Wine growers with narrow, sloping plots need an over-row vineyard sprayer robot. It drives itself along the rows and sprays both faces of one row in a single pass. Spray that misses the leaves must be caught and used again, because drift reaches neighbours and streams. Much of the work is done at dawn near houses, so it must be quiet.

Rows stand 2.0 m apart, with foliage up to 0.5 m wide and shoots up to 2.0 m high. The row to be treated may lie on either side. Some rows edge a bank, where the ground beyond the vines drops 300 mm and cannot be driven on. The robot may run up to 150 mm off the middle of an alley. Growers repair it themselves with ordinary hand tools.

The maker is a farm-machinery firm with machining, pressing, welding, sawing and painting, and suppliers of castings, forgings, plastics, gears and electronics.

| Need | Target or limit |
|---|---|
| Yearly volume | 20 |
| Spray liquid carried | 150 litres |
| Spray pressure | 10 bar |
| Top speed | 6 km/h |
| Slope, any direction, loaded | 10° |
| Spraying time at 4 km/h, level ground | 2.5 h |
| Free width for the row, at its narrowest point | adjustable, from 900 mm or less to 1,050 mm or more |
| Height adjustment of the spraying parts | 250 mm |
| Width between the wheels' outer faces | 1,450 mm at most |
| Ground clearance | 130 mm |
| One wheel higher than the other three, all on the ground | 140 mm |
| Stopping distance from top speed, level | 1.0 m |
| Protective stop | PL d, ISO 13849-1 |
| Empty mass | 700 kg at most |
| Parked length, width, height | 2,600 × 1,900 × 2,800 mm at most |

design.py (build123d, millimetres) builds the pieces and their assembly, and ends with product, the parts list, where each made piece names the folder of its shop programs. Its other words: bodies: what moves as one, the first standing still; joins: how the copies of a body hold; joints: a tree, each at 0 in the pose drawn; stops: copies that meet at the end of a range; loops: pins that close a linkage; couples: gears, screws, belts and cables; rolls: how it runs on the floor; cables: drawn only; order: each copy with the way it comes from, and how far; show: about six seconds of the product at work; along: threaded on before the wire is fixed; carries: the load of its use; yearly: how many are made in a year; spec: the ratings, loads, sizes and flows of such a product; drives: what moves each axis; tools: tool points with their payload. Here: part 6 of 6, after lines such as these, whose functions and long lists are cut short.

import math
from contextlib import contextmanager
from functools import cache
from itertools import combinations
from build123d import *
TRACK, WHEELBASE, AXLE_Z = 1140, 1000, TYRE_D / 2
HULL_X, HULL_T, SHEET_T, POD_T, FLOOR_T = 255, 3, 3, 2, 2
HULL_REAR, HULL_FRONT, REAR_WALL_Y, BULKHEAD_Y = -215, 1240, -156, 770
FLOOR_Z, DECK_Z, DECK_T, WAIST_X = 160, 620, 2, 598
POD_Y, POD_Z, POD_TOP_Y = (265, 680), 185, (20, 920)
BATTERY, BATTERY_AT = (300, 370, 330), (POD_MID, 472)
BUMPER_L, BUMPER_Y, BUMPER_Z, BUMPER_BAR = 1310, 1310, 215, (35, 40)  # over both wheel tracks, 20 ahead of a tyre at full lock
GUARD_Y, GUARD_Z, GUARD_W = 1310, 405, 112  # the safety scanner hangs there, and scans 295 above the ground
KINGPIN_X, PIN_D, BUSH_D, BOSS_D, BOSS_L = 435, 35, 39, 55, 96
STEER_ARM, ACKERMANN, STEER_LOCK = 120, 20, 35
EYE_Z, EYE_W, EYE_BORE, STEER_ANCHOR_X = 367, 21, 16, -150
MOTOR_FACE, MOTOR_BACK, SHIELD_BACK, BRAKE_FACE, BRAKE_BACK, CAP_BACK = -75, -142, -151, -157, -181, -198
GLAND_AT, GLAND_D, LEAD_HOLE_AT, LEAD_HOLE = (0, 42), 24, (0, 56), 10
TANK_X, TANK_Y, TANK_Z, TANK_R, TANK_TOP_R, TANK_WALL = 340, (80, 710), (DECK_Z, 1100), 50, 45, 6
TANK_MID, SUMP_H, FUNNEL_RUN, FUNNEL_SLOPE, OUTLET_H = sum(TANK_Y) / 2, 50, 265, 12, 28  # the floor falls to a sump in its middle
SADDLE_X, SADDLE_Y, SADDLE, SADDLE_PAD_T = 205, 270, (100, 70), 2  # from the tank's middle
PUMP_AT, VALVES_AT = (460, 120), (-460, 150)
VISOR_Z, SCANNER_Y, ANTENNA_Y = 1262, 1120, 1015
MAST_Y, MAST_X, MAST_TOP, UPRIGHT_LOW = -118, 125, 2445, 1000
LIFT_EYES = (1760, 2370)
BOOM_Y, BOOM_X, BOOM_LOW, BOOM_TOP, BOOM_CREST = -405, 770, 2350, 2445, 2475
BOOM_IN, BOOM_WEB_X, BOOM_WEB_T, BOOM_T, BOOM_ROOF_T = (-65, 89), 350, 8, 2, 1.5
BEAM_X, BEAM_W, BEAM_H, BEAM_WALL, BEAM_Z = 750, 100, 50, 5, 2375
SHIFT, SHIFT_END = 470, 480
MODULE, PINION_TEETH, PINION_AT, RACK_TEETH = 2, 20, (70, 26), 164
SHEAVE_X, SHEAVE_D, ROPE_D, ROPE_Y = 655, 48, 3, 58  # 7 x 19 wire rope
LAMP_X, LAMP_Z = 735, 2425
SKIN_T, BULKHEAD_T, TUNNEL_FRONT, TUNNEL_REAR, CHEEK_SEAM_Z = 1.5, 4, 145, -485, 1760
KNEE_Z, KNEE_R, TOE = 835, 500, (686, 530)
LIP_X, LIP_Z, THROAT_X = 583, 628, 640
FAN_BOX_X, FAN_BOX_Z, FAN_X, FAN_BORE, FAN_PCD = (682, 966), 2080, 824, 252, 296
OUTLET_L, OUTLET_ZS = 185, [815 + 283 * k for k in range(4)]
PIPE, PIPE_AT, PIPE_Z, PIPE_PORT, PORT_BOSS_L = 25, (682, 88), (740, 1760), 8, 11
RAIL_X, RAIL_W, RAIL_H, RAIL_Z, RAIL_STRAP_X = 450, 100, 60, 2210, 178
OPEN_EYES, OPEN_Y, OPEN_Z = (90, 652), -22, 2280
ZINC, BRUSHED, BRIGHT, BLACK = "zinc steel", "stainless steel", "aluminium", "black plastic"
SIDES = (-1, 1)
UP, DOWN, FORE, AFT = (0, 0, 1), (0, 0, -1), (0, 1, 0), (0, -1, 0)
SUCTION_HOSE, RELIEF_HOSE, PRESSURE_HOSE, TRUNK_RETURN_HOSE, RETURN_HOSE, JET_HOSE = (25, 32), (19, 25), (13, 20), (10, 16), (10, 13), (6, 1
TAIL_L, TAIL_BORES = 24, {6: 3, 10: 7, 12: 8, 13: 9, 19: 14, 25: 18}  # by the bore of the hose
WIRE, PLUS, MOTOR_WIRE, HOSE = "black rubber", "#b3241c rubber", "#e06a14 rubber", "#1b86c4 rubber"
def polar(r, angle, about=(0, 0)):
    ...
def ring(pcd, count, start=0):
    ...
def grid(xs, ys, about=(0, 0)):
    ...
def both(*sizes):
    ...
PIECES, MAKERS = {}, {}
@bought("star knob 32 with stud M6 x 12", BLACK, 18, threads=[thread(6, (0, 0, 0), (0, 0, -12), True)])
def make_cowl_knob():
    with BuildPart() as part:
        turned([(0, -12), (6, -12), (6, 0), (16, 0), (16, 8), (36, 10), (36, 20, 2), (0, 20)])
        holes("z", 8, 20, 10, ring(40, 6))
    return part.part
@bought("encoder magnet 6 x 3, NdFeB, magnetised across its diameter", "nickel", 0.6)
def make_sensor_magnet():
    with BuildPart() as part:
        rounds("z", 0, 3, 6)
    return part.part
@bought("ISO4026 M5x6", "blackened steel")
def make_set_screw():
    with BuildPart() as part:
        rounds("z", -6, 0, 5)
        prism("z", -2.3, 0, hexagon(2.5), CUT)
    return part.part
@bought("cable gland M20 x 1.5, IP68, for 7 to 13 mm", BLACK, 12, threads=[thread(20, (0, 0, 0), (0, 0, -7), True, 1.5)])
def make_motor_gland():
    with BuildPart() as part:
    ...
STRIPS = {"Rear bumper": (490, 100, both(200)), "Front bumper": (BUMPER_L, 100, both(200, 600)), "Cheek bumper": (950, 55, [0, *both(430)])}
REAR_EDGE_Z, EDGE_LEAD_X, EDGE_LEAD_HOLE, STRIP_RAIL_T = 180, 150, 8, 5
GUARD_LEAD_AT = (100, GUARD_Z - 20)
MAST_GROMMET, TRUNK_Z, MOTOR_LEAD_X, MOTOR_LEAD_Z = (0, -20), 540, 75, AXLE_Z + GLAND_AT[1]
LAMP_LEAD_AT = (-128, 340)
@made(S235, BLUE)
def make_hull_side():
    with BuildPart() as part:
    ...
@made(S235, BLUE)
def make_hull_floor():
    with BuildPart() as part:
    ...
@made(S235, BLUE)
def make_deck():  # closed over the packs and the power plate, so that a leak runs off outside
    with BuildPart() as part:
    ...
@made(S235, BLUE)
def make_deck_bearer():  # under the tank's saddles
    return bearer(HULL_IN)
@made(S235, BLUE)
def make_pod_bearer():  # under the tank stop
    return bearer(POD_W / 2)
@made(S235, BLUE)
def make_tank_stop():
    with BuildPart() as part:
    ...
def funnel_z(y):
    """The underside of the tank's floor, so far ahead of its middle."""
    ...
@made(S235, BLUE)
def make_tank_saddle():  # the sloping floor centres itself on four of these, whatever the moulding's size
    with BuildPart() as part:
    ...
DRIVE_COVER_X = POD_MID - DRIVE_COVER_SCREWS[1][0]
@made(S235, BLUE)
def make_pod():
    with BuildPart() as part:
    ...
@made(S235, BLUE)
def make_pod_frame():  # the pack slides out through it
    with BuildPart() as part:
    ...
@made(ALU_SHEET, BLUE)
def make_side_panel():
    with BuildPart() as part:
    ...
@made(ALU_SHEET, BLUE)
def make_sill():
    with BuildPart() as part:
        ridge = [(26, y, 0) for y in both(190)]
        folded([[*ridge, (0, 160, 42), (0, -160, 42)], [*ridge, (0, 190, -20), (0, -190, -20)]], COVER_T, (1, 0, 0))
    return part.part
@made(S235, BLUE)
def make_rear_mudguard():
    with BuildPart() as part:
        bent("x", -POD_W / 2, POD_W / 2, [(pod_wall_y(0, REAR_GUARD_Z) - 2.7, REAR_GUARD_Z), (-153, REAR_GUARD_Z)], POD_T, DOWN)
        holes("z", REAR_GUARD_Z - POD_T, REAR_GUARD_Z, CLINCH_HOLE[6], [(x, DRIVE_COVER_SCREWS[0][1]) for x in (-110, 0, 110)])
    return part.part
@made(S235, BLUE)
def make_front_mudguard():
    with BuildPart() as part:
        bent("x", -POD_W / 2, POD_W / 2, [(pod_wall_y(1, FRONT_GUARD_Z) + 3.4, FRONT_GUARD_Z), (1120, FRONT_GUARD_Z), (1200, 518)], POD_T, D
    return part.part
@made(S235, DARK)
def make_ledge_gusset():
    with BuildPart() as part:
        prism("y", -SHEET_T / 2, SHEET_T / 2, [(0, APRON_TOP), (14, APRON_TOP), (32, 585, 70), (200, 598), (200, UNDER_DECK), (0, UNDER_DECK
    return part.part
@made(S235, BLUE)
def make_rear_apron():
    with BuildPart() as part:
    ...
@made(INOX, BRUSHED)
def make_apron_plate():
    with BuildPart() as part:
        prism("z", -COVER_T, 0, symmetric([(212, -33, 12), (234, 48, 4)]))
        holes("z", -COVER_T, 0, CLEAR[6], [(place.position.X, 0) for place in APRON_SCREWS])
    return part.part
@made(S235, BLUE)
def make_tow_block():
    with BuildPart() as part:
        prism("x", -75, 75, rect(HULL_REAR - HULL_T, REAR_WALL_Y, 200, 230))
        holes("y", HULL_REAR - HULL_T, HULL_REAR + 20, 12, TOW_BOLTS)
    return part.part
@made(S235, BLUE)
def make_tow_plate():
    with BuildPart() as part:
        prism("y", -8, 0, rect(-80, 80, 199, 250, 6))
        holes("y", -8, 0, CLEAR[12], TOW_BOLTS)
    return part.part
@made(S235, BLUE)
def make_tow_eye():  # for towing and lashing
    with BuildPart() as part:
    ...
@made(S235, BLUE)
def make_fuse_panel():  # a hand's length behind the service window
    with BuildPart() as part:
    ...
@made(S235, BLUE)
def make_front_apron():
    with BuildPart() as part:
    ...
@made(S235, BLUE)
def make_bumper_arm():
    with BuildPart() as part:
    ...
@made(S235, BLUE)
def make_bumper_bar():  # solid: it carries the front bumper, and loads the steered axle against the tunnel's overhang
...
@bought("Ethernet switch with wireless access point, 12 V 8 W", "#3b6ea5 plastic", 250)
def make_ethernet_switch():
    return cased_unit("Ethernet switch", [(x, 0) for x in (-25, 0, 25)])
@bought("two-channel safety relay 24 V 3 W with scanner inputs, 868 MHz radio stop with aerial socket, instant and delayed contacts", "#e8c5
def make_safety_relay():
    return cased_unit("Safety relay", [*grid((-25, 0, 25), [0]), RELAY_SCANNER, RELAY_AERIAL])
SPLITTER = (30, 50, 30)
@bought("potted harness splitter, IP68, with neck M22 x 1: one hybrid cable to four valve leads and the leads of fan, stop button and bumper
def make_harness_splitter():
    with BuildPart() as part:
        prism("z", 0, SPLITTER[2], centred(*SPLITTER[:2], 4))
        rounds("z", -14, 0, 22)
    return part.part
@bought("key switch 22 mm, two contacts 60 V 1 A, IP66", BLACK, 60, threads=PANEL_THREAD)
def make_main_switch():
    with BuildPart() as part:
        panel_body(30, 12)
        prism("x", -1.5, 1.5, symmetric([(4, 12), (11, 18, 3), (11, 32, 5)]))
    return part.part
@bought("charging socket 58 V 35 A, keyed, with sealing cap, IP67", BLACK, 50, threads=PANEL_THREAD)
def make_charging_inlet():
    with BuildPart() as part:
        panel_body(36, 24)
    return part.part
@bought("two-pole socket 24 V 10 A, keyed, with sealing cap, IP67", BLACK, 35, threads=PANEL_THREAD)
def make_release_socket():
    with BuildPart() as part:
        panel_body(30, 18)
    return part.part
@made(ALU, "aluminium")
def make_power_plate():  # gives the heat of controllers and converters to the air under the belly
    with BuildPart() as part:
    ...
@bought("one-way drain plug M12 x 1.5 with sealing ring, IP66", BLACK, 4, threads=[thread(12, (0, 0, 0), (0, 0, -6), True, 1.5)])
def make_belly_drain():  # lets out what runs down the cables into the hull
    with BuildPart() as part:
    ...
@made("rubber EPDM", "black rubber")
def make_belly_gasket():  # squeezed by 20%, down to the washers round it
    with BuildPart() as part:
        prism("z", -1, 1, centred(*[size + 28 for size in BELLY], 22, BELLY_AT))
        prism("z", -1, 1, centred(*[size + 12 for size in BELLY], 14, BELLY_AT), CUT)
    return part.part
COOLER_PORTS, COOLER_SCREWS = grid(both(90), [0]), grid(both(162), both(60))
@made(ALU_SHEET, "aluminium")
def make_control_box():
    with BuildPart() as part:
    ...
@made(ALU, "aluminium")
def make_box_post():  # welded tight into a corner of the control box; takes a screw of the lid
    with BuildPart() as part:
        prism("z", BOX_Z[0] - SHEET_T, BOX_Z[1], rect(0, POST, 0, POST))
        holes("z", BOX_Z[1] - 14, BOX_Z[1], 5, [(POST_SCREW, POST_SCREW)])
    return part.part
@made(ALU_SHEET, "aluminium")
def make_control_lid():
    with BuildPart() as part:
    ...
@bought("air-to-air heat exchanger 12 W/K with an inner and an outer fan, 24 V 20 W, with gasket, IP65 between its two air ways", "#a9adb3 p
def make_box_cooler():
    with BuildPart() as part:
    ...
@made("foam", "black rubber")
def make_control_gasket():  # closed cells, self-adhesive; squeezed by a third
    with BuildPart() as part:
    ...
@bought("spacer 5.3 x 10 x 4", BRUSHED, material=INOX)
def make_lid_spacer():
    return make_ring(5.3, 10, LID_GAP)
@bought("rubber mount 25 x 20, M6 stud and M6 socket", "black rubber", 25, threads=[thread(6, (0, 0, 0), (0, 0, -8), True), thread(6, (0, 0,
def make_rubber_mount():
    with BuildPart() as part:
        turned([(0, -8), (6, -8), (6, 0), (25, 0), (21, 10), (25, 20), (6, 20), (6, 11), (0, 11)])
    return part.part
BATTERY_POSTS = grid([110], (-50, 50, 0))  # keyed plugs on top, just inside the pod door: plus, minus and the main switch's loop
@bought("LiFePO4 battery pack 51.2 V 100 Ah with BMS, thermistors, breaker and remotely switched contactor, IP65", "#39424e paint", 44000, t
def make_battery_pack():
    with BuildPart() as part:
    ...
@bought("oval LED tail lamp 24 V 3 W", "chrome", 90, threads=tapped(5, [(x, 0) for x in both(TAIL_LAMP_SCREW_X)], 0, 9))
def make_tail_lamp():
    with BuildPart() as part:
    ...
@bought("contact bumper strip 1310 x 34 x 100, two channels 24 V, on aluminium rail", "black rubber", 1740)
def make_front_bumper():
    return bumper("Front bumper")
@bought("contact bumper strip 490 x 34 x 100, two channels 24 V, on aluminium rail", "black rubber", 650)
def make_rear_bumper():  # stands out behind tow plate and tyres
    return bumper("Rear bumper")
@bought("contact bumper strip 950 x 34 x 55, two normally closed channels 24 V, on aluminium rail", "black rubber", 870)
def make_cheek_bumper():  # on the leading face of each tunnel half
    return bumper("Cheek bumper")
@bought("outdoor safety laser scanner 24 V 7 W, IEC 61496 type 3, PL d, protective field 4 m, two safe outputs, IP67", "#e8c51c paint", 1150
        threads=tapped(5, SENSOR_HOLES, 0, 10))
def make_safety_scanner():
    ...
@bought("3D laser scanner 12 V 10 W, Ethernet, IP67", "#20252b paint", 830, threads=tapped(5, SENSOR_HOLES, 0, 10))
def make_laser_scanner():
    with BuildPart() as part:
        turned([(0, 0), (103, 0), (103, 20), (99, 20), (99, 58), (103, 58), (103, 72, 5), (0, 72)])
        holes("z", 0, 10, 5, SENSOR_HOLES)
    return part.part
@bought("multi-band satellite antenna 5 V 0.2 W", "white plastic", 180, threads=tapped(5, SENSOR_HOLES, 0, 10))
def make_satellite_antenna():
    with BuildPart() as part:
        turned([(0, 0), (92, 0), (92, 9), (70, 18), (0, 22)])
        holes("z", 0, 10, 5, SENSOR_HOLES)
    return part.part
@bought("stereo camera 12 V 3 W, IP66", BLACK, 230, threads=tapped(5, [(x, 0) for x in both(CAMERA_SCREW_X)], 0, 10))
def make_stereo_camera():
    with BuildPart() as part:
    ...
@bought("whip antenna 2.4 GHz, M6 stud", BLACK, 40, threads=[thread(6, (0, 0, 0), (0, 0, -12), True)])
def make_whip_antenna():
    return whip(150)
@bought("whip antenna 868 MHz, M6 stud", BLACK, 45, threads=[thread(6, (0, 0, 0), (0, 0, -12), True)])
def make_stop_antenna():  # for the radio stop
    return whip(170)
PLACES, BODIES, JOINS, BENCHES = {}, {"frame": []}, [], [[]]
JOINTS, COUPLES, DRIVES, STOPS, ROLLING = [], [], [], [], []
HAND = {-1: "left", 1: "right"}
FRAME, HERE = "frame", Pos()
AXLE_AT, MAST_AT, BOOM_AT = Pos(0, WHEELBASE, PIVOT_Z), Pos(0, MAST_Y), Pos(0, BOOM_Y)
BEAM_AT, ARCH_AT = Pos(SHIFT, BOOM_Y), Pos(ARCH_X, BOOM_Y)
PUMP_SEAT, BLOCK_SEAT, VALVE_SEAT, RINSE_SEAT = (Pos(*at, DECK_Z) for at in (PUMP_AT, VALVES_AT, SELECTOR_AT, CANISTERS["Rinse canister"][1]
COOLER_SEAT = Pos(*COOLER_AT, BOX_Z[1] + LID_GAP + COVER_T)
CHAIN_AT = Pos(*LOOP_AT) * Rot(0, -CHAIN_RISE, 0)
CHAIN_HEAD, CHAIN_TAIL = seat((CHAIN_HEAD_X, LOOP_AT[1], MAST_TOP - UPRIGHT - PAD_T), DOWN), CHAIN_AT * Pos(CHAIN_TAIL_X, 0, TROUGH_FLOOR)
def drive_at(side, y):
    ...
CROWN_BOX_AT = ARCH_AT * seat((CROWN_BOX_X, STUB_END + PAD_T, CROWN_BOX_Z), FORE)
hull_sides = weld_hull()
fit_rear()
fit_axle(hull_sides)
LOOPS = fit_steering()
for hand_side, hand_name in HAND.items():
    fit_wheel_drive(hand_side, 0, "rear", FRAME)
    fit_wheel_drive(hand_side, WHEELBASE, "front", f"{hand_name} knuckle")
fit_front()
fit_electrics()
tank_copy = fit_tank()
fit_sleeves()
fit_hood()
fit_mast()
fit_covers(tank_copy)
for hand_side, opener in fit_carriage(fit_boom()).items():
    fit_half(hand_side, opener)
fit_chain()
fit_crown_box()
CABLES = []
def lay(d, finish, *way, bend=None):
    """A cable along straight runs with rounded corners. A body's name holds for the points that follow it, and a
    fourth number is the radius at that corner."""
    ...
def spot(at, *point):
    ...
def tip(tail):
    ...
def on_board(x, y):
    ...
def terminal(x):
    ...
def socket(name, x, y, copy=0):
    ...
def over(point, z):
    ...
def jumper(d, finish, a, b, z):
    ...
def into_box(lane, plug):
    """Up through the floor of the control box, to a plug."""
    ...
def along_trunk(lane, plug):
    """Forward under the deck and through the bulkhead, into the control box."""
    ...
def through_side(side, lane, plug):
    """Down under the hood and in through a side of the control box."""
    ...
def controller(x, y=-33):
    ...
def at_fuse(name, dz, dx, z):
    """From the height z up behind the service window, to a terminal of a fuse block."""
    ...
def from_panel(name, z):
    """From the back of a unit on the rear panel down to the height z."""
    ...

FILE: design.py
def lay_power():
    """Every lead of the power plate rises high enough to let the plate down to the ground, where it is unplugged."""
    def fused(d, finish, plug, *terminal):
        lay(d, finish, plug, over(plug, terminal[-1]), *at_fuse(*terminal))

    switched, minus = socket("Contactor", 0, 18), ("Main fuse", -42)
    for side in SIDES:
        ways = [((-150 + dx, -60, z), *at_fuse("Main fuse", dz, dx, z)) for dz, dx, z in ((14, side * 26, 452), (42, side * 39, 438))]
        for (x, y), d, finish, way in zip(BATTERY_POSTS, (11, 11, 5), (PLUS, WIRE, WIRE), (*ways, from_panel("Main switch", 464)[::-1])):
            post, z = Vector(side * (BATTERY_AT[0] + x), BATTERY_AT[1] + side * y, POD_Z + BATTERY[2] + 8), way[0][2]
            lay(d, finish, post, over(post, 566), (side * 215, post.Y, 566), (side * 215, post.Y, z), (side * 215, 120, z), *way)
    lay(9, WIRE, *from_panel("Charging inlet", 350), *at_fuse("Main fuse", -14, 40, 350))
    fused(12, PLUS, socket("Contactor", 0, 18, 1), "Main fuse", -14, 0, 422)
    jumper(12, PLUS, socket("Contactor", 0, -18, 1), socket("Contactor", 0, -18), 360)
    for copy, y in enumerate((55, -55)):
        jumper(11, PLUS, switched, socket("Motor controller", -75, y, copy), 320)
        fused(11, WIRE, socket("Motor controller", -30, y, copy), *minus, 13 - 26 * copy, 408 - 13 * copy)
        release = socket("Motor controller", 30, -y, copy)
        lay(5, WIRE, *from_panel("Release socket", 480 + 6 * copy), over(release, 480 + 6 * copy), release)
    fused(8, PLUS, socket("Converter 24v", 0, -65), "Branch fuses", 0, 28, 446)
    fused(8, WIRE, socket("Converter 24v", 0, -65), *minus, 26, 384)
    fused(7, WIRE, socket("Converter 12v", 0, -45), "Main fuse", -14, 55, 416)
    jumper(6, WIRE, socket("Motor controller", 75, 55), socket("Motor controller", 75, -55, 1), 270)
    for d, start, lane, plug in ((10, socket("Converter 24v", 0, 65), (0, -17), socket("Circuit breakers", -30, 0)),
                                 (7, socket("Converter 12v", -12, 45), (-11, -15), socket("Navigation computer", 60, -35)),
                                 (6, socket("Converter 12v", 12, 45), (12, 4), socket("Safety relay", -25, 0)),
                                 (6, socket("Motor controller", 30, -55, 1), (11, -15), controller(-60, 33)),
                                 (5, socket("Motor controller", 75, -55, 1), (-12, 4), socket("Safety relay", 0, 0)),
                                 (5, socket("Contactor", 15, 0) - Vector(0, 0, 10), (-18, -7), socket("Safety relay", -25, 0)),
                                 (5, socket("Contactor", 15, 0, 1) - Vector(0, 0, 10), (-11, -6), socket("Safety relay", -25, 0))):
        lay(d, WIRE, start, over(start, TRUNK_Z + lane[1]), *along_trunk(lane, plug))
    jumper(10, WIRE, socket("Circuit breakers", 30, 0), controller(-60), 732)
    jumper(6, WIRE, socket("Ethernet switch", 0, 0), socket("Navigation computer", 20, -35), 740)
    jumper(6, WIRE, socket("Ethernet switch", 25, 0), controller(-20, 33), 730)
    jumper(6, WIRE, socket("Safety relay", 0, 0), controller(20), 730)
    jumper(5, WIRE, controller(-20), socket("Safety relay", 25, 0), 736)  # the tunnel's stop cores, from the control trunk's plug
    fused(12, PLUS, switched, "Branch fuses", 42, -18, 430)  # as thick as the main lead, so that the main fuse protects it
    lay(8, WIRE, *at_fuse(*minus, 0, 365)[::-1], *at_fuse("Branch fuses", 21, 0, 365))
    x, y = -15, MAST_GROMMET[1] + 4
    lay(8, WIRE, spot(PUMP_SEAT, 0, -60, 114), spot(PUMP_SEAT, 0, -60, 180), (200, 40, 800), (x, y, 800), (x, y, 400), *at_fuse("Branch fuses", -21, -6, 400))


def lay_wheels():
    for side, hand in HAND.items():
        x = side * MOTOR_LEAD_X
        for copy, (y, body) in enumerate(((0, FRAME), (WHEELBASE, f"{hand} knuckle"))):
            at, plug = drive_at(side, y), socket("Motor controller", x, 55 if y else -55, copy)
            run = [(x, 820, MOTOR_LEAD_Z), (side * 25, 900, MOTOR_LEAD_Z), "axle", (side * 25, y + 60, MOTOR_LEAD_Z), body, (side * 205, y, MOTOR_LEAD_Z)]
            bight = Vector(x, plug.Y + 80) if y else Vector(side * 190, plug.Y)
            slack = over(plug, 420), over(bight, 420), over(bight, MOTOR_LEAD_Z)
            lay(11, MOTOR_WIRE, plug, *slack, *(run if y else [(bight.X, y, MOTOR_LEAD_Z)]), spot(at, *GLAND_AT, CAP_BACK + 7))
            for dx, out in ring(5, 3, 90):
                lay(4.2, MOTOR_WIRE, body, *[spot(at, dx, r + out, z) for r, z in ((GLAND_AT[1], -189), (LEAD_HOLE_AT[1], -189), (LEAD_HOLE_AT[1], STATOR_Z[0]))], bend=13.5)
            lay(2.5, WIRE, body, spot(at, 3, 39, CAP_BACK + 7), spot(at, 3, 39, BRAKE_BACK))
            lay(2.5, WIRE, body, spot(at, -2, 39, -189.5), spot(at, -2, 28, -188), spot(at, -2, 18, ENCODER_Z - 2.5))
        lay(5, WIRE, "axle", (side * (KINGPIN_X - 42), WHEELBASE, 457), (side * 350, WHEELBASE, 457), (side * 325, 940, 450), (side * 290, 915, 420),
            (side * 120, 915, 420), FRAME, (side * 20, BOX_GROMMET[1] - 8, 440), *into_box((side * 20, 8), controller(20, 33)))
        lamp = Pos(side * DRIVE_COVER_X, 0) * TAIL_LAMP_SEAT * Pos(-side * TAIL_LAMP_INSET, 0)
        lay(4, WIRE, lamp.position, spot(lamp, 0, 0, -50), (side * 290, *LAMP_LEAD_AT), (side * 200, *LAMP_LEAD_AT), (side * 60, 150, TRUNK_Z),
            *along_trunk((side * 21, 0), controller(60, 33)))
    plug = Vector(STEER_ANCHOR_X + ACTUATOR_PLUG, WHEELBASE + STEER_ARM, EYE_Z + 56)
    lay(8, WIRE, "steering actuator", plug, plug + Vector(70, 0), FRAME, (60, 1150, 530), (0, BOX_GROMMET[1] + 7, 530), *into_box((0, -7), controller(-20)))
    x, relay = EDGE_LEAD_X, socket("Safety relay", 0, 0)
    lay(5, WIRE, (x, BUMPER_Y + BUMPER_BAR[0], BUMPER_Z), (x, 1200, BUMPER_Z), (x, 1190, 550), (19, BOX_GROMMET[1] + 7, 550), *into_box((19, -7), relay))
    lay(5, WIRE, (x, REAR_WALL_Y, REAR_EDGE_Z), (x, -120, REAR_EDGE_Z), (x, -120, 420), (40, 200, TRUNK_Z - 6), *along_trunk((11, -6), relay))
    x, z = GUARD_LEAD_AT
    lay(6, WIRE, (GUARD_W / 2, GUARD_Y, z), (x, GUARD_Y, z), (x, 1200, z), (x, 1185, 555), (x, 860, 555), (45, 815, 575), (14, BOX_GROMMET[1] - 11, 575),
        *into_box((14, 11), socket("Safety relay", *RELAY_SCANNER)))

def lay_hood():
    for side in SIDES:
        at = hood_stop_seat(side)
        lay(5, WIRE, spot(at, 0, 0, -30), spot(at, 0, 0, -60), (side * 320, 840, 970), *through_side(side, -14, socket("Safety relay", 25, 0)))
    lay(5, WIRE, spot(PUMP_SEAT, 0, -30, 114), spot(PUMP_SEAT, 0, -30, 200), (365, 200, 990), (365, 730, 990), *through_side(1, 0, controller(60)))
    gauge = Vector(TANK_PORTS["Level sensor"]) + (0, 16, 20)
    lay(5, WIRE, gauge, (gauge.X, TANK_Y[1] + 15, gauge.Z), *through_side(1, 12, controller(60, 33)))
    fans, plug = spot(COOLER_SEAT, COOLER_PORTS[1][0], 25, 38), controller(60)
    lay(4, WIRE, fans, over(fans, 722), over(plug, 722), plug)
    inlet = [spot(SENSOR_LEAD_SEAT, 0, 0, z) for z in (40, -50)]
    lay(6, WIRE, (4, SCANNER_Y - 51, VISOR_Z - 12), (4, 1000, VISOR_Z - 12), *[p + Vector(4, 0) for p in inlet], *through_side(-1, -6, socket("Ethernet switch", -25, 0)))
    lay(5, WIRE, (0, ANTENNA_Y, VISOR_Z + VISOR_T), (0, ANTENNA_Y, VISOR_Z - 40), *[p - Vector(4, 0) for p in inlet], *through_side(-1, 1, socket("Navigation computer", -20, -35)))
    lay(5, WIRE, CAMERA_SEAT.position, spot(CAMERA_SEAT, 0, 0, -60), *through_side(-1, 8, socket("Navigation computer", -60, -35)))
    lay(7, WIRE, (VALVES_AT[0], VALVES_AT[1] + 5, DECK_Z + 135), (VALVES_AT[0], VALVES_AT[1] + 5, 850), (-360, 300, 850), (-360, 740, 850), *through_side(-1, 16, controller(-20, 33)))


HANG_R, HANG_Z = (95, 102), (1380, 1560)  # the hanging loop in the cowl: radii and centres of its lower and upper bend


def falling(line, z, ahead=0):
    """On a line's way down from the upper bend."""
    return MAST_LINES[line][2] - 2 * HANG_R[1], LINES_Y + ahead, z


def down_the_mast(line, top):
    """Through the head cleat, round the hanging loop, which rises by half the lift, up through the loop cleat, and down again."""
    _, x, lane = MAST_LINES[line]
    lower, upper = HANG_R[0] + lane, HANG_R[1] - lane
    return ("mast", (x, LINES_Y, top), (x, LINES_Y, 2120, lower), (HANG_R[0] + lower, LINES_Y, 1740 + lane / 3, lower),
            FRAME, *[(HANG_R[0] + dx, LINES_Y, HANG_Z[0] - lower, lower) for dx in (lower, -lower)],
            *[(dx - HANG_R[1], LINES_Y, HANG_Z[1] + upper, upper) for dx in (upper, -upper)], falling(line, 1190 + lane / 2))


def rolling_loop(lane, r):
    """From the carriage through the energy chain to the mast head."""
    turn = (180 + CHAIN_RISE) / BEND_LINKS
    corners = [polar(r / math.cos(math.radians(turn / 2)), 270 - (k + 0.5) * turn) for k in range(BEND_LINKS)]
    return "carriage", spot(CHAIN_AT, TROUGH_X[1] + 15, lane, -r), "chain bend", *[(*spot(CHAIN_AT, x, lane, z), r) for x, z in corners], "mast"


def lay_mast():
    def to_box(lane, plug):
        x, y = lane[0], MAST_GROMMET[1] + lane[1]
        return (x, y, 900), (x, y, TRUNK_Z + lane[1]), *along_trunk(lane, plug)

    def from_carriage(line, *start):
        lane, r = chain_lane("fans" if line in FAN_CORES else line), CHAIN_R + FAN_CORES.get(line, 0)
        y, top = LOOP_AT[1] + lane, LOOP_AT[2] + r
        return "carriage", *start, *rolling_loop(lane, r), (MAST_LINES[line][1], y, top), *down_the_mast(line, top)

    def from_manifold(line, tee):
        start = tip(ARCH_AT * manifold_tail(tee))
        return from_carriage(line, start, (start.X, LOOP_AT[1] + chain_lane(line), start.Z, 3.1 * MAST_LINES[line][0]))

    def inside_the_hoses(line, top):
        """Under the cowl the lead crosses in front of the lines that lie outside it in the loop."""
        return *down_the_mast(line, top), falling(line, 1090, -2 * MAST_LINES[line][2])

    def gland(port, *reaches):
        return [spot(CROWN_BOX_AT * CROWN_PORTS[port], 0, 0, z) for z in reaches]

    y, strip = MAST_GROMMET[1] - 14, terminal(-28)
    from_strip = strip, Vector(strip.X, CROWN_BOX_AT.position.Y + 68, strip.Z), *gland("fans", -25, 32)
    for line, aside, pole in zip(FAN_CORES, both(4), ((-42, 15), (21, 44))):
        run, z = from_carriage(line, *[point + (0, 0, aside) for point in from_strip]), 380 + aside
        lay(MAST_LINES[line][0], WIRE, *run, (aside, y, 900), (aside, y, z), *at_fuse("Branch fuses", *pole, z))
    lay(MAST_LINES["control"][0], WIRE, *from_carriage("control", *gland("control", -9, 45)), *to_box((0, 5), controller(-20)))
    lay(MAST_LINES["shift"][0], WIRE, "mast", *[(PEAK_LEAD_X, y, PEAK_LEAD_Z) for y in (BOOM_Y + 20, -250)],
        *inside_the_hoses("shift", PEAK_LEAD_Z), *to_box((-9, 16), controller(20)))
    for x, line, lane, plug in zip(both(WHIP_X), ("antenna", "radio stop"), ((0, 19), (-17, 14)), (socket("Ethernet switch", 25, 0), socket("Safety relay", *RELAY_AERIAL))):
        round_the_lugs = [(x, MAST_Y + 42, 2385)] * (x > 0)
        lay(MAST_LINES[line][0], WIRE, "mast", (x, MAST_Y, MAST_TOP - 12), (x, MAST_Y, 2385), *round_the_lugs, *inside_the_hoses(line, 2385), *to_box(lane, plug))
    plug = Vector(52, MAST_Y, LIFT_EYES[0] + ACTUATOR_PLUG)
    lay(6, WIRE, plug, over(plug, plug.Z + 30), (30, -76, plug.Z + 30), (30, -76, 1660), (30, -110, 1600), (30, -110, 1100), *to_box((9, 16), controller(60)))
    tail = tip(BLOCK_SEAT * BLOCK_OUT)
    lay(MAST_LINES["pressure"][0], WIRE, *from_manifold("pressure", "Pressure elbow"), falling("pressure", 950), (tail.X, 15, 950), over(tail, 950), tail)
    tail = tip(TANK_SEATS["Return fitting"] * TANK_TAIL)
    lay(MAST_LINES["return"][0], WIRE, *from_manifold("return", "Return elbow"), falling("return", tail.Z), tail - (0, 100), tail)
    pins = bend_pivots()
    for y in both((CHAIN_W - CHAIN_SIDE) / 2):  # side bands of the chain's straight runs
        for body, end, (x, z), way in (("carriage", CHAIN_TAIL, pins[0], 1), ("mast", CHAIN_HEAD, pins[-1], -1)):
            lay(CHAIN_SIDE, BLACK, body, spot(end, -CHAIN_END_L / 2, way * y, CHAIN_H / 2), "chain bend", spot(CHAIN_AT, x + CHAIN_H / 2 - 2, y, z))


def lay_liquid():
    tank, pump, rinse = (tip(VALVE_SEAT * at) for at in (VALVE_TANK, VALVE_PUMP, VALVE_RINSE))
    lay(SUCTION_HOSE[1], WIRE, tip(OUTLET_SEAT * OUTLET_TAIL), tank)
    lay(SUCTION_HOSE[1], WIRE, pump, tip(PUMP_SEAT * PUMP_IN))
    lay(PRESSURE_HOSE[1], HOSE, tip(RINSE_SEAT * RINSE_TAIL), rinse)
    pump, block = tip(PUMP_SEAT * PUMP_OUT), tip(BLOCK_SEAT * BLOCK_IN)
    lay(PRESSURE_HOSE[1], HOSE, pump, over(pump, 900), (pump.X, 55, 900), (block.X, 55, 900), over(block, 900), block)
    relief, lance, x = tip(BLOCK_SEAT * BLOCK_RELIEF), tip(TANK_SEATS["Tank fitting"] * TANK_TAIL), -TANK_X - 26
    lay(RELIEF_HOSE[1], HOSE, relief, relief + (0, 60), (x, lance.Y, relief.Z), (x, lance.Y, lance.Z), lance)


def lay_crown_box():
    """Inside the glands the sheaths end, and the cores go on in bundles to the board's plugs and the terminal strip."""
    def bundle(d, port, deep, plug, height):
        start, bend = (spot(CROWN_BOX_AT * port, 0, 0, -z) for z in (9, deep))
        lay(d, WIRE, "carriage", start, bend, (plug.X, CROWN_BOX_AT.position.Y + height, plug.Z), plug)

    bundle(4, CROWN_PORTS["control"], 25, on_board(-46, 17), 50)
    bundle(4, CROWN_PORTS["control"], 25, on_board(15, 2.5), 56)
    bundle(6, CROWN_PORTS["control"], 25, terminal(-4), 72)
    for side, port in HARNESS_PORTS.items():
        bundle(6, port, 42, on_board(26 * side, -18), 42)
        bundle(4, port, 34, on_board(37 + 7.5 * side, 2.5), 34)
        bundle(5, port, 58, terminal(-18 + 3 * side), 58)


def lay_boom():
    y, upper, lower = BOOM_Y + ROPE_Y, BEAM_Z + SHEAVE_D / 2, BEAM_Z - SHEAVE_D / 2
    plug = spot(BOOM_AT, PINION_AT[0] - 215, PINION_AT[1] - 36, WEB_TOP + 28)
    for side in SIDES:
        far, end = SHIFT + side * (SHEAVE_X + SHEAVE_D / 2), side * (ANCHOR_L / 2 + TERMINAL_L)
        lay(ROPE_D, "steel", "mast", (BOOM_ANCHOR_X + end, y, upper), "beam", (far, y, upper), (far, y, lower), "carriage", (ARCH_X + end, y, lower), bend=SHEAVE_D / 2)
        z = WEB_TOP + 4
        lay(4, WIRE, "mast", plug, plug - Vector(40, 0), (plug.X - 40, BOOM_Y - 56, z), (side * LAMP_X, BOOM_Y - 56, z), (side * LAMP_X, BOOM_Y + BOOM_IN[0] - BOOM_T, z))


def lay_half(side):
    def at(x, y, z, *radius):
        return ARCH_X + side * x, BOOM_Y + y, z, *radius

    def guided(eye, guides, dy=0):
        return [at(x, GUIDE_EYE_Y + dy, z) for *centre, slant in guides for x, z in (polar(reach, slant - 90, polar(eye, slant, centre)) for reach in both(30))]

    def rolling(name, reach):
        """Out over the skin, round the loop, and back to its elbow."""
        angle, y, _, r = CROWN_LINES[name]
        centre, end, turn = spot(elbow_seat(name), reach + 12, 0, ELBOW_RISE + r), spot(elbow_seat(name), reach, 0, ELBOW_RISE), (270 - angle) / 3
        corners = [polar(r / math.cos(math.radians(turn / 2)), 90 - turn * (k + 0.5), (centre.X, centre.Z)) for k in range(3)]
        return half, at(centre.X - 20, y, centre.Z + r), *[at(x, y, z, r) for x, z in corners], at(*end)

    def under(name, *depths):
        return half, *[at(*spot(elbow_seat(name), 0, 0, -depth)) for depth in depths]

    half, tail, port = f"{HAND[side]} half", ELBOW_NECK + TAIL_L, CROWN_BOX_AT * HARNESS_PORTS[side]
    pipe_tail = SHEET_T + PORT_BOSS_L + tip(TAIL_ROOT).Z
    for (name, (_, _, y, hose, z)), finish in zip(MANIFOLD_TEES.items(), (HOSE, WIRE)):
        lay(hose[1], finish, "carriage", tip(ARCH_AT * manifold_tail(name, side)), at(70, y, z), *rolling(name, ELBOW_ROOT + TAIL_L))
    lay(HARNESS_D, WIRE, "carriage", *[spot(port, GLAND_REACH + x, 0, ELBOW_RISE) for x in (0, 20)], at(150, CROWN_LINES["Elbow gland"][1], 2310),
        *rolling("Elbow gland", GLAND_REACH))
    lay(PRESSURE_HOSE[1], HOSE, *under("Pressure elbow", tail, tail + 50), at(500, 92, 2040), at(*PIPE_AT, PIPE_Z[1] + 90), at(*PIPE_AT, PIPE_Z[1] + pipe_tail))
    ejector = Pos(*EJECTOR_AT, TOE[1])
    suction, jet, out = (tip(ejector * end) for end in (EJECTOR_IN, EJECTOR_JET, EJECTOR_OUT))
    lay(RETURN_HOSE[1], WIRE, *under("Return elbow", tail, tail + 62), at(485, 90, 2116), *guided(GUIDE_EYE_X, LINE_GUIDES), at(714, out.Y + 6, 790), at(*over(out, 790)), at(*out), bend=40)
    lay(JET_HOSE[1], HOSE, half, at(*PIPE_AT, PIPE_Z[0] - pipe_tail), at(PIPE_AT[0], jet.Y - 10, jet.Z), at(*jet))
    lay(RETURN_HOSE[1], WIRE, half, at(*suction), at(*suction + (43, 0)), at(*tip(Pos(*STRAINER_AT, TOE[1]) * STRAINER_TAIL)), bend=40)
    (x, z), high = SPLITTER_AT, SPLITTER[1] / 2
    lane, neck = LINE_GUIDES[-1][0] - GUIDE_EYE_X, TUNNEL_FRONT - SKIN_T + 14
    lay(HARNESS_D, WIRE, *under("Elbow gland", ELBOW_NECK, ELBOW_NECK + 48), *guided(-GUIDE_EYE_X, LINE_GUIDES[:2])[:-1], at(lane - 2, GUIDE_EYE_Y, z + high))
    for valve_z, (dx, dy) in zip(OUTLET_ZS, grid(both(2.1), both(2.1))):
        eyes = guided(dx - GUIDE_EYE_X, [guide for guide in LINE_GUIDES[2:] if guide[1] > valve_z], dy)
        lay(4, WIRE, half, at(x + 6 + dx, GUIDE_EYE_Y + dy, z - high), *eyes, at(lane + dx, GUIDE_EYE_Y + dy, valve_z), at(640, PIPE_AT[1] + 13, valve_z))
    fan_z, gap_x, (stop_x, stop_y, stop_z) = FAN_BOX_Z + SKIN_T + FAN_H + 6, FAN_BOX_X[0] + 6, STOP_BRACKET_AT
    lay(7, WIRE, half, at(x + 4, neck, z), at(x + 4, neck + 28, z), at(gap_x + 12, 156, FAN_BOX_Z + 35), at(975, 150, FAN_BOX_Z + 35),
        at(985, 0, fan_z), at(FAN_X + 15, 0, fan_z))
    lay(4, WIRE, half, at(x - 4, neck, z + 4), at(x - 4, neck + 18, z + 4), at(gap_x, 156, FAN_BOX_Z + 20), at(gap_x, stop_y - 30, FAN_BOX_Z + 20),
        at(760, stop_y - 30, stop_z), at(stop_x - 30, stop_y - 30, stop_z))
    strip_x, strip_top = CHEEK_BUMPER_AT[0], CHEEK_BUMPER_AT[1] + STRIPS["Cheek bumper"][0] / 2
    lay(4, WIRE, half, at(x - 2, neck, z - 6), at(x - 2, neck + 18, z - 6), at(strip_x, TUNNEL_FRONT + 8, z - 20), at(strip_x, TUNNEL_FRONT + 8, strip_top))


def lay_carriage():
    """From the crown box back to the front hanger, and along it to the opening actuators and the canopy sensor."""
    def from_box(dz, *way):
        x, y, z = spot(CROWN_BOX_AT * CROWN_PORTS["carriage"], 0, 0, 0) - ARCH_AT.position + (0, 0, dz)
        return [spot(ARCH_AT, *p) for p in ((x - 30, y, z), (x + 42, y, z), (x + 42, 75, z), *way)]

    plug_x, lane = OPEN_EYES[0] + ACTUATOR_PLUG, RAIL_W / 2 + SHEET_T + 7
    ways = {1: [(plug_x + 45, 60, OPEN_Z)], -1: [(160, lane, 2302), (-160, lane, 2302), (-plug_x - 45, lane, 2310), (-plug_x - 45, 0, 2310)]}
    for side, way in ways.items():
        run = from_box(-4 * side, *way, *[(side * x, -side * OPEN_Y, OPEN_Z) for x in (plug_x + 45, plug_x)])
        lay(4, WIRE, "carriage", terminal(10 + 4 * side), *run)
    run = from_box(0, (160, lane, 2297), (24, lane, 2297), (24, lane + 4, 2155), (0, 40, 2155), (0, 9, 2155))
    lay(3, WIRE, "carriage", on_board(44, 17), on_board(30, 17) + (0, 25), *run)


for harness in (lay_power, lay_wheels, lay_hood, lay_mast, lay_liquid, lay_boom, lay_crown_box, lay_carriage):
    harness()
for hand_side in SIDES:
    lay_half(hand_side)

def copies(name):
    return [at * MAKERS[name]() for at in PLACES[name]]


if __name__ == "__main__":
    assembly = Compound(children=[
        *copies("Hull floor"),  # Hull floor
        *copies("Clinch nut M5"),  # Clinch nut M5
        *copies("Clinch nut M6"),  # Clinch nut M6
        *copies("Hull side"),  # Hull side
        *copies("Pivot plate"),  # Pivot plate
        *copies("Pivot spacer"),  # Pivot spacer
        *copies("Cross tie"),  # Cross tie
        *copies("Cross member"),  # Cross member
        *copies("Deck bearer"),  # Deck bearer
        *copies("Front apron"),  # Front apron
        *copies("Fuse panel"),  # Fuse panel
        *copies("Tow block"),  # Tow block
        *copies("Rear apron"),  # Rear apron
        *copies("Mast pad"),  # Mast pad
        *copies("Tow eye"),  # Tow eye
        *copies("Axle box"),  # Axle box
        *copies("Drive plate"),  # Drive plate
        *copies("Pod"),  # Pod
        *copies("Pod bearer"),  # Pod bearer
        *copies("Ledge gusset"),  # Ledge gusset
        *copies("Rear mudguard"),  # Rear mudguard
        *copies("Front mudguard"),  # Front mudguard
        *copies("Pod frame"),  # Pod frame
        *copies("Bumper arm"),  # Bumper arm
        *copies("Bumper bar"),  # Bumper bar
        *copies("Deck"),  # Deck
        *copies("Tank stop"),  # Tank stop
        *copies("Tank saddle"),  # Tank saddle
        *copies("Saddle pad"),  # Saddle pad
        *copies("Deck seal"),  # Deck seal
        *copies("Front motor seal"),  # Front motor seal
        *copies("Trunk seal"),  # Trunk seal
        *copies("Rear motor seal"),  # Rear motor seal
        *copies("Grommet 22x3"),  # Grommet 22x3
        *copies("Drive cover"),  # Drive cover
        *copies("Tail lamp"),  # Tail lamp
        *copies("Button screw M5x10"),  # Button screw M5x10
        *copies("Button screw M6x10"),  # Button screw M6x10
        *copies("Rear bumper"),  # Rear bumper
        *copies("Front bumper"),  # Front bumper
        *copies("Apron plate"),  # Apron plate
        *copies("Tow plate"),  # Tow plate
        *copies("Washer M12"),  # Washer M12
        *copies("Bolt M12x25"),  # Bolt M12x25
        *copies("Axle flange"),  # Axle flange
        *copies("Axle web"),  # Axle web
        *copies("Axle boss"),  # Axle boss
        *copies("Steering bracket"),  # Steering bracket
        *copies("Steering stud"),  # Steering stud
        *copies("Axle bush"),  # Axle bush
        *copies("Pivot pin"),  # Pivot pin
        *copies("Cap screw M6x16"),  # Cap screw M6x16
        *copies("Knuckle top"),  # Knuckle top
        *copies("Knuckle gusset"),  # Knuckle gusset
        *copies("Kingpin"),  # Kingpin
        *copies("Kingpin washer"),  # Kingpin washer
        *copies("Bolt M10x20"),  # Bolt M10x20
        *copies("Sensor magnet"),  # Sensor magnet
        *copies("Steering sensor"),  # Steering sensor
        *copies("Tie rod"),  # Tie rod
        *copies("Rod end"),  # Rod end
        *copies("Steering actuator"),  # Steering actuator
        *copies("Steering rod"),  # Steering rod
        *copies("Lock nut M12"),  # Lock nut M12
        *copies("Reducer case"),  # Reducer case
        *copies("Reducer sun"),  # Reducer sun
        *copies("Reducer carrier"),  # Reducer carrier
        *copies("Motor housing"),  # Motor housing
        *copies("Cap screw M6x20"),  # Cap screw M6x20
        *copies("Rotor shaft"),  # Rotor shaft
        *copies("Motor stator"),  # Motor stator
        *copies("Motor rotor"),  # Motor rotor
        *copies("Bearing 6004 outer"),  # Bearing 6004 outer
        *copies("Bearing 6004 inner"),  # Bearing 6004 inner
        *copies("Bearing 6202 outer"),  # Bearing 6202 outer
        *copies("Bearing 6202 inner"),  # Bearing 6202 inner
        *copies("Key 6x6x18"),  # Key 6x6x18
        *copies("Key 5x5x14"),  # Key 5x5x14
        *copies("End shield"),  # End shield
        *copies("Wave washer"),  # Wave washer
        *copies("O ring 136"),  # O ring 136
        *copies("O ring 124"),  # O ring 124
        *copies("Brake body"),  # Brake body
        *copies("Brake disc"),  # Brake disc
        *copies("Cap screw M4x30"),  # Cap screw M4x30
        *copies("Encoder board"),  # Encoder board
        *copies("Cap screw M3x6"),  # Cap screw M3x6
        *copies("Motor cap"),  # Motor cap
        *copies("Cap screw M5x25"),  # Cap screw M5x25
        *copies("Hub housing"),  # Hub housing
        *copies("Bearing 30207 cup"),  # Bearing 30207 cup
        *copies("Bearing 30207 cone"),  # Bearing 30207 cone
        *copies("Wheel shaft"),  # Wheel shaft
        *copies("Bearing 30206 cup"),  # Bearing 30206 cup
        *copies("Bearing 30206 cone"),  # Bearing 30206 cone
        *copies("Bearing nut"),  # Bearing nut
        *copies("Hub seal"),  # Hub seal
        *copies("Key 8x7x40"),  # Key 8x7x40
        *copies("Key 10x8x40"),  # Key 10x8x40
        *copies("Cap screw M8x35"),  # Cap screw M8x35
        *copies("Motor gland"),  # Motor gland
        *copies("Wheel hub"),  # Wheel hub
        *copies("Hub washer"),  # Hub washer
        *copies("Lock nut M20"),  # Lock nut M20
        *copies("Tyre"),  # Tyre
        *copies("Rim"),  # Rim
        *copies("Bolt M12x20"),  # Bolt M12x20
        *copies("Scanner bracket"),  # Scanner bracket
        *copies("Safety scanner"),  # Safety scanner
        *copies("Main fuse"),  # Main fuse
        *copies("Branch fuses"),  # Branch fuses
        *copies("Button screw M5x8"),  # Button screw M5x8
        *copies("Power plate"),  # Power plate
        *copies("Belly drain"),  # Belly drain
        *copies("Motor controller"),  # Motor controller
        *copies("Contactor"),  # Contactor
        *copies("Converter 24v"),  # Converter 24v
        *copies("Converter 12v"),  # Converter 12v
        *copies("Belly gasket"),  # Belly gasket
        *copies("Washer M6"),  # Washer M6
        *copies("Button screw M6x16"),  # Button screw M6x16
        *copies("Battery pack"),  # Battery pack
        *copies("Bolt M8x16"),  # Bolt M8x16
        *copies("Rubber mount"),  # Rubber mount
        *copies("Control box"),  # Control box
        *copies("Box post"),  # Box post
        *copies("Box floor seal"),  # Box floor seal
        *copies("Box left seal"),  # Box left seal
        *copies("Box right seal"),  # Box right seal
        *copies("Navigation computer"),  # Navigation computer
        *copies("Realtime controller"),  # Realtime controller
        *copies("Ethernet switch"),  # Ethernet switch
        *copies("Safety relay"),  # Safety relay
        *copies("Circuit breakers"),  # Circuit breakers
        *copies("Lid spacer"),  # Lid spacer
        *copies("Control lid"),  # Control lid
        *copies("Box cooler"),  # Box cooler
        *copies("Control gasket"),  # Control gasket
        *copies("Button screw M5x16"),  # Button screw M5x16
        *copies("Tank"),  # Tank
        *copies("Tank pad"),  # Tank pad
        *copies("Sump outlet"),  # Sump outlet
        *copies("Suction valve"),  # Suction valve
        *copies("Tank fitting"),  # Tank fitting
        *copies("Return fitting"),  # Return fitting
        *copies("Level sensor"),  # Level sensor
        *copies("Tank strap"),  # Tank strap
        *copies("Strap washer"),  # Strap washer
        *copies("Spray pump"),  # Spray pump
        *copies("Valve block"),  # Valve block
        *copies("Water canister"),  # Water canister
        *copies("Rinse canister"),  # Rinse canister
        *copies("Hose end 25x32"),  # Hose end 25x32
        *copies("Hose clip 32"),  # Hose clip 32
        *copies("Hose end 19x25"),  # Hose end 19x25
        *copies("Hose clip 25"),  # Hose clip 25
        *copies("Hose end 13x20"),  # Hose end 13x20
        *copies("Hose clip 20"),  # Hose clip 20
        *copies("Hose end 12x18"),  # Hose end 12x18
        *copies("Hose clip 18"),  # Hose clip 18
        *copies("Hose end 10x16"),  # Hose end 10x16
        *copies("Hose clip 16"),  # Hose clip 16
        *copies("Hose end 10x13"),  # Hose end 10x13
        *copies("Hose clip 13"),  # Hose clip 13
        *copies("Hose end 6x10"),  # Hose end 6x10
        *copies("Hose clip 10"),  # Hose clip 10
        *copies("Mast foot"),  # Mast foot
        *copies("Mast sleeve"),  # Mast sleeve
        *copies("Mast gusset"),  # Mast gusset
        *copies("Sleeve pad"),  # Sleeve pad
        *copies("Sleeve tie"),  # Sleeve tie
        *copies("Sleeve lug"),  # Sleeve lug
        *copies("Sleeve bar"),  # Sleeve bar
        *copies("Bolt M12x30"),  # Bolt M12x30
        *copies("Hood tail"),  # Hood tail
        *copies("Hood lap"),  # Hood lap
        *copies("Hood top"),  # Hood top
        *copies("Roof rib"),  # Roof rib
        *copies("Hood nose"),  # Hood nose
        *copies("Grommet 22x2"),  # Grommet 22x2
        *copies("Stop switch"),  # Stop switch
        *copies("Stop mushroom"),  # Stop mushroom
        *copies("Panel nut"),  # Panel nut
        *copies("Stereo camera"),  # Stereo camera
        *copies("Button screw M6x8"),  # Button screw M6x8
        *copies("Visor"),  # Visor
        *copies("Visor rib"),  # Visor rib
        *copies("Satellite antenna"),  # Satellite antenna
        *copies("Laser scanner"),  # Laser scanner
        *copies("Lift actuator"),  # Lift actuator
        *copies("Lift rod"),  # Lift rod
        *copies("Bolt M12x55"),  # Bolt M12x55
        *copies("Head tie"),  # Head tie
        *copies("Head lug"),  # Head lug
        *copies("Mast upright"),  # Mast upright
        *copies("Mast arm"),  # Mast arm
        *copies("Head plate"),  # Head plate
        *copies("Upright pad"),  # Upright pad
        *copies("Chain pad"),  # Chain pad
        *copies("Whip antenna"),  # Whip antenna
        *copies("Stop antenna"),  # Stop antenna
        *copies("Lock nut M6"),  # Lock nut M6
        *copies("Mast bush"),  # Mast bush
        *copies("Mast liner"),  # Mast liner
        *copies("Mast shim"),  # Mast shim
        *copies("Mast slider"),  # Mast slider
        *copies("Button screw M5x12"),  # Button screw M5x12
        *copies("Head cleat"),  # Head cleat
        *copies("Cap screw M5x55"),  # Cap screw M5x55
        *copies("Loop cleat"),  # Loop cleat
        *copies("Cap screw M5x50"),  # Cap screw M5x50
        *copies("Tank lid"),  # Tank lid
        *copies("Lid clamp"),  # Lid clamp
        *copies("Cowl back"),  # Cowl back
        *copies("Cowl"),  # Cowl
        *copies("Grommet strip"),  # Grommet strip
        *copies("Cowl knob"),  # Cowl knob
        *copies("Tail hatch"),  # Tail hatch
        *copies("Rear panel"),  # Rear panel
        *copies("Main switch"),  # Main switch
        *copies("Charging inlet"),  # Charging inlet
        *copies("Release socket"),  # Release socket
        *copies("Ledge bar"),  # Ledge bar
        *copies("Side panel"),  # Side panel
        *copies("Sill"),  # Sill
        *copies("Pod door"),  # Pod door
        *copies("Left door"),  # Left door
        *copies("Latch housing"),  # Latch housing
        *copies("Latch wing"),  # Latch wing
        *copies("Hinge base"),  # Hinge base
        *copies("Hinge leaf"),  # Hinge leaf
        *copies("Right door"),  # Right door
        *copies("Boom web"),  # Boom web
        *copies("Boom plate"),  # Boom plate
        *copies("Boom lug"),  # Boom lug
        *copies("Boom roof"),  # Boom roof
        *copies("Pinion guard"),  # Pinion guard
        *copies("Block pad"),  # Block pad
        *copies("Anchor pad"),  # Anchor pad
        *copies("Boom block"),  # Boom block
        *copies("Boom lamp"),  # Boom lamp
        *copies("Boom lamp lens"),  # Boom lamp lens
        *copies("Lock nut M8"),  # Lock nut M8
        *copies("Bolt M12x16"),  # Bolt M12x16
        *copies("Thin nut"),  # Thin nut
        *copies("Beam"),  # Beam
        *copies("Top rail"),  # Top rail
        *copies("Cap screw M5x16"),  # Cap screw M5x16
        *copies("Bottom rail"),  # Bottom rail
        *copies("Rack"),  # Rack
        *copies("Button screw M5x40"),  # Button screw M5x40
        *copies("Sheave hub"),  # Sheave hub
        *copies("Sheave"),  # Sheave
        *copies("Bolt M12x40"),  # Bolt M12x40
        *copies("Stop block"),  # Stop block
        *copies("Stop buffer"),  # Stop buffer
        *copies("Button screw M5x30"),  # Button screw M5x30
        *copies("Rope anchor"),  # Rope anchor
        *copies("Rope terminal"),  # Rope terminal
        *copies("Cap screw M6x45"),  # Cap screw M6x45
        *copies("Shift motor"),  # Shift motor
        *copies("Shift motor shaft"),  # Shift motor shaft
        *copies("Pinion"),  # Pinion
        *copies("Set screw"),  # Set screw
        *copies("Cap screw M6x65"),  # Cap screw M6x65
        *copies("Boom peak"),  # Boom peak
        *copies("Crown rail"),  # Crown rail
        *copies("Rail pad"),  # Rail pad
        *copies("Hanger"),  # Hanger
        *copies("Carriage plate"),  # Carriage plate
        *copies("Rail strap"),  # Rail strap
        *copies("Trough stub"),  # Trough stub
        *copies("Trough plate"),  # Trough plate
        *copies("Box plate"),  # Box plate
        *copies("Crown manifold"),  # Crown manifold
        *copies("Rail block"),  # Rail block
        *copies("Canopy sensor"),  # Canopy sensor
        *copies("Crown box"),  # Crown box
        *copies("Valve board"),  # Valve board
        *copies("Terminal strip"),  # Terminal strip
        *copies("Tapping screw 2.9x9.5"),  # Tapping screw 2.9x9.5
        *copies("Crown gasket"),  # Crown gasket
        *copies("Crown lid"),  # Crown lid
        *copies("Crown gland"),  # Crown gland
        *copies("Gland nut"),  # Gland nut
        *copies("Elbow gland"),  # Elbow gland
        *copies("Back nut M20"),  # Back nut M20
        *copies("Opening actuator"),  # Opening actuator
        *copies("Opening rod"),  # Opening rod
        *copies("Bolt M12x120"),  # Bolt M12x120
        *copies("Left skin"),  # Left skin
        *copies("Duct wall"),  # Duct wall
        *copies("Duct"),  # Duct
        *copies("Duct floor"),  # Duct floor
        *copies("Front cheek"),  # Front cheek
        *copies("Cheek"),  # Cheek
        *copies("Front cheek top"),  # Front cheek top
        *copies("Cheek top"),  # Cheek top
        *copies("Shell rib"),  # Shell rib
        *copies("Left foot"),  # Left foot
        *copies("Arm bulkhead"),  # Arm bulkhead
        *copies("Slide tube"),  # Slide tube
        *copies("Arm lug"),  # Arm lug
        *copies("Arm web"),  # Arm web
        *copies("Arm"),  # Arm
        *copies("Fan box side"),  # Fan box side
        *copies("Fan box"),  # Fan box
        *copies("Stop bracket"),  # Stop bracket
        *copies("Line guide"),  # Line guide
        *copies("Cheek bead"),  # Cheek bead
        *copies("Spray pipe"),  # Spray pipe
        *copies("Port boss"),  # Port boss
        *copies("Pipe bracket"),  # Pipe bracket
        *copies("Ejector tail"),  # Ejector tail
        *copies("Hose tail"),  # Hose tail
        *copies("Pressure elbow"),  # Pressure elbow
        *copies("Return elbow"),  # Return elbow
        *copies("Back nut M16"),  # Back nut M16
        *copies("Harness splitter"),  # Harness splitter
        *copies("Cheek bumper"),  # Cheek bumper
        *copies("Nozzle valve"),  # Nozzle valve
        *copies("Nozzle cap"),  # Nozzle cap
        *copies("Air outlet"),  # Air outlet
        *copies("Return strainer"),  # Return strainer
        *copies("Return ejector"),  # Return ejector
        *copies("Button screw M4x10"),  # Button screw M4x10
        *copies("Drain plug"),  # Drain plug
        *copies("Fan housing"),  # Fan housing
        *copies("Fan impeller"),  # Fan impeller
        *copies("Crown bush"),  # Crown bush
        *copies("Crown liner"),  # Crown liner
        *copies("Crown shim"),  # Crown shim
        *copies("Crown slider"),  # Crown slider
        *copies("Right skin"),  # Right skin
        *copies("Right foot"),  # Right foot
        *copies("Chain trough"),  # Chain trough
        *copies("Chain end"),  # Chain end
        *copies("Chain bend"),  # Chain bend
    ])

product = {
    "name": "Over-row vineyard sprayer robot",
    "yearly": 20,
    "pieces": PIECES,
    "bodies": BODIES,
    "joins": JOINS,
    "joints": JOINTS,
    "loops": LOOPS,
    "couples": COUPLES,
    "stops": STOPS,
    "drives": DRIVES,
    # The liquid in the tank, and a foot tray full of run-off under each bank of nozzles
    "tools": [{"on": tank_copy, "at": [0, TANK_MID, (funnel_z(SADDLE_Y) + TANK_Z[1]) / 2], "payload_kg": 150},
              *[{"on": f"{hand.capitalize()} foot-1", "at": [ARCH_X + side * THROAT_X, BOOM_Y, LIP_Z], "payload_kg": 8} for side, hand in HAND.items()]],
    # The tank's saddles stand on the deck over these two, beside the hull's sides; they are given all of its weight
    "carries": [{"on": ["Deck bearer-1", "Deck bearer-2"], "newtons": 1600}],
    # With the tunnel out it lifts a wheel at 21 degrees sideways. Backward it tips at 20 full, 18.5 empty, and 16.5 empty with the
    # mast up and full trays. It is rated for 10 degrees in any direction; the attitude unit stops it beyond that. It speeds up by
    # 0.5 m/s2 on the level and 0.2 on a climb, which leaves 9 to 14% of its weight on the steered axle.
    "rolls": {"along": FORE, "wheels": ROLLING},
    # Rails
    #   48 V, 200 A steady and 320 A for seconds (250 A fuse): both packs in parallel, 35 mm2, to the distribution block behind the
    #     rear panel; from there to the small converter (10 A fuse) and the charging inlet (35 A, 40 A fuse). The key switch opens
    #     the contactor inside each pack.
    #   48 V switched: through both contactors in series to the motor controllers (2 x 125 A peak) and the branch fuses, all in
    #     35 mm2. Every thinner lead starts at its fuse: large converter (25 A, 40 A fuse, 16 mm2), pump (15 A, 20 A fuse, 2.5 mm2)
    #     and, up the mast and through the chain, the fans (2 x 13 A, 35 A fuse, two single cores of 6 mm2, and 4 mm2 in each harness).
    #   24 V switched, 50 A: large converter, which limits its current, to the circuit breakers in the control box; from these to
    #     each H-bridge, the valve board and the valve block.
    #   24 V logic, limited to 4 A: small converter, to the safety relay with the contactors' coils and the safety scanner (0.3 A),
    # the box cooler (0.8 A) and the lamps.
    #   12 V, limited to 16 A: small converter, to the computer, the switch, laser scanner, camera and steering sensors.
    # Loads
    #   Wheel motors (90 A peak), brakes (1 A) and encoder boards: a channel of the rear or front motor controller, one hybrid cable each.
    #     For towing, 24 V from outside on the release socket lifts all four brakes through diodes, with the machine switched off.
    # Steering (14 A), lift (7 A), shift (7 A) and opening (2 x 4 A), with their feedback and limit switches
    #     controller's H-bridges; the first three by cables of their own, the opening by the control trunk.
    #   Fan and opening cores pass over the terminal strip in the crown box. One hybrid harness goes on to each half's splitter,
    #     with the cores of its fan, four valves, stop button and bumper.
    #   Nozzle valves (8 x 0.3 A), fan speed and canopy sensor: the valve board, on CAN and 24 V in the control trunk.
    #   Pump (start and speed, by CAN), level sensor, valve block, steering sensors, box cooler, tail lamps and (in the shift
    # motor's cable) boom lamps.
    #   Laser scanner (for navigation only) and whip antenna: the switch. Camera and satellite antenna: the computer.
    #   Safety scanner, four stop buttons and four bumper strips: two channels to the safety relay. Button and bumper of both halves
    #     lie in series on the valve board's stop plugs, and come down on four cores of the control trunk.
    #   Stop antenna, on the mast head: a coaxial lead of its own to the radio stop in the safety relay.
    #   A stop is of category 1: the relay's instant contacts have the motor controllers ramp down (3 m/s2 going forward, 0.5 in
    #     reverse); 0.6 s later it drops both contactors, which cuts every drive, and brakes and valves close by their springs.
    #     The radio remote resets it.
    # In the energy chain: the control trunk and the fan cores are PUR chain cables, rated for a bend radius of 7.5 diameters, and
    #   both trunk hoses for 5. Each is laid free of pull in its bay, and tied down at both end brackets. The same ratings hold in
    #   the hanging loop. The hybrid harnesses at the crown are PUR chain cables of the class for 5 diameters.
    "cables": CABLES,
    "order": BENCHES[0],
    "show": [
        {"move": {"side shift": -SHIFT, "mast lift": 180, "steering": 55, "left opening": -150, "right opening": -150}, "seconds": 1.5},
        {"move": {"side shift": 0, "steering": -45, "left opening": 0, "right opening": 0}, "seconds": 1.5},
        {"move": {"mast lift": -80, "steering": 0, "left opening": -90, "right opening": -90}, "seconds": 1},
        {"move": {"roll": 1400, "left fan": 3600, "right fan": 3600}, "seconds": 3, "steady": True},
    ],
    "spec": {
        "grams": 555000,
        "volts": 48,
        "loads": [{"in": tank_copy, "bar": 0.06}, {"in": "Spray pipe-1", "bar": 14}],
        "flows": [{"of": "water", "bar": 10, "bore": 1, "in": [ARCH_X + side * PIPE_AT[0], BOOM_Y + PIPE_AT[1], PIPE_Z[1] + 36],
                   "out": [ARCH_X + side * (PIPE_AT[0] - 61), BOOM_Y + PIPE_AT[1], OUTLET_ZS[-1]]} for side in SIDES],
    },
}
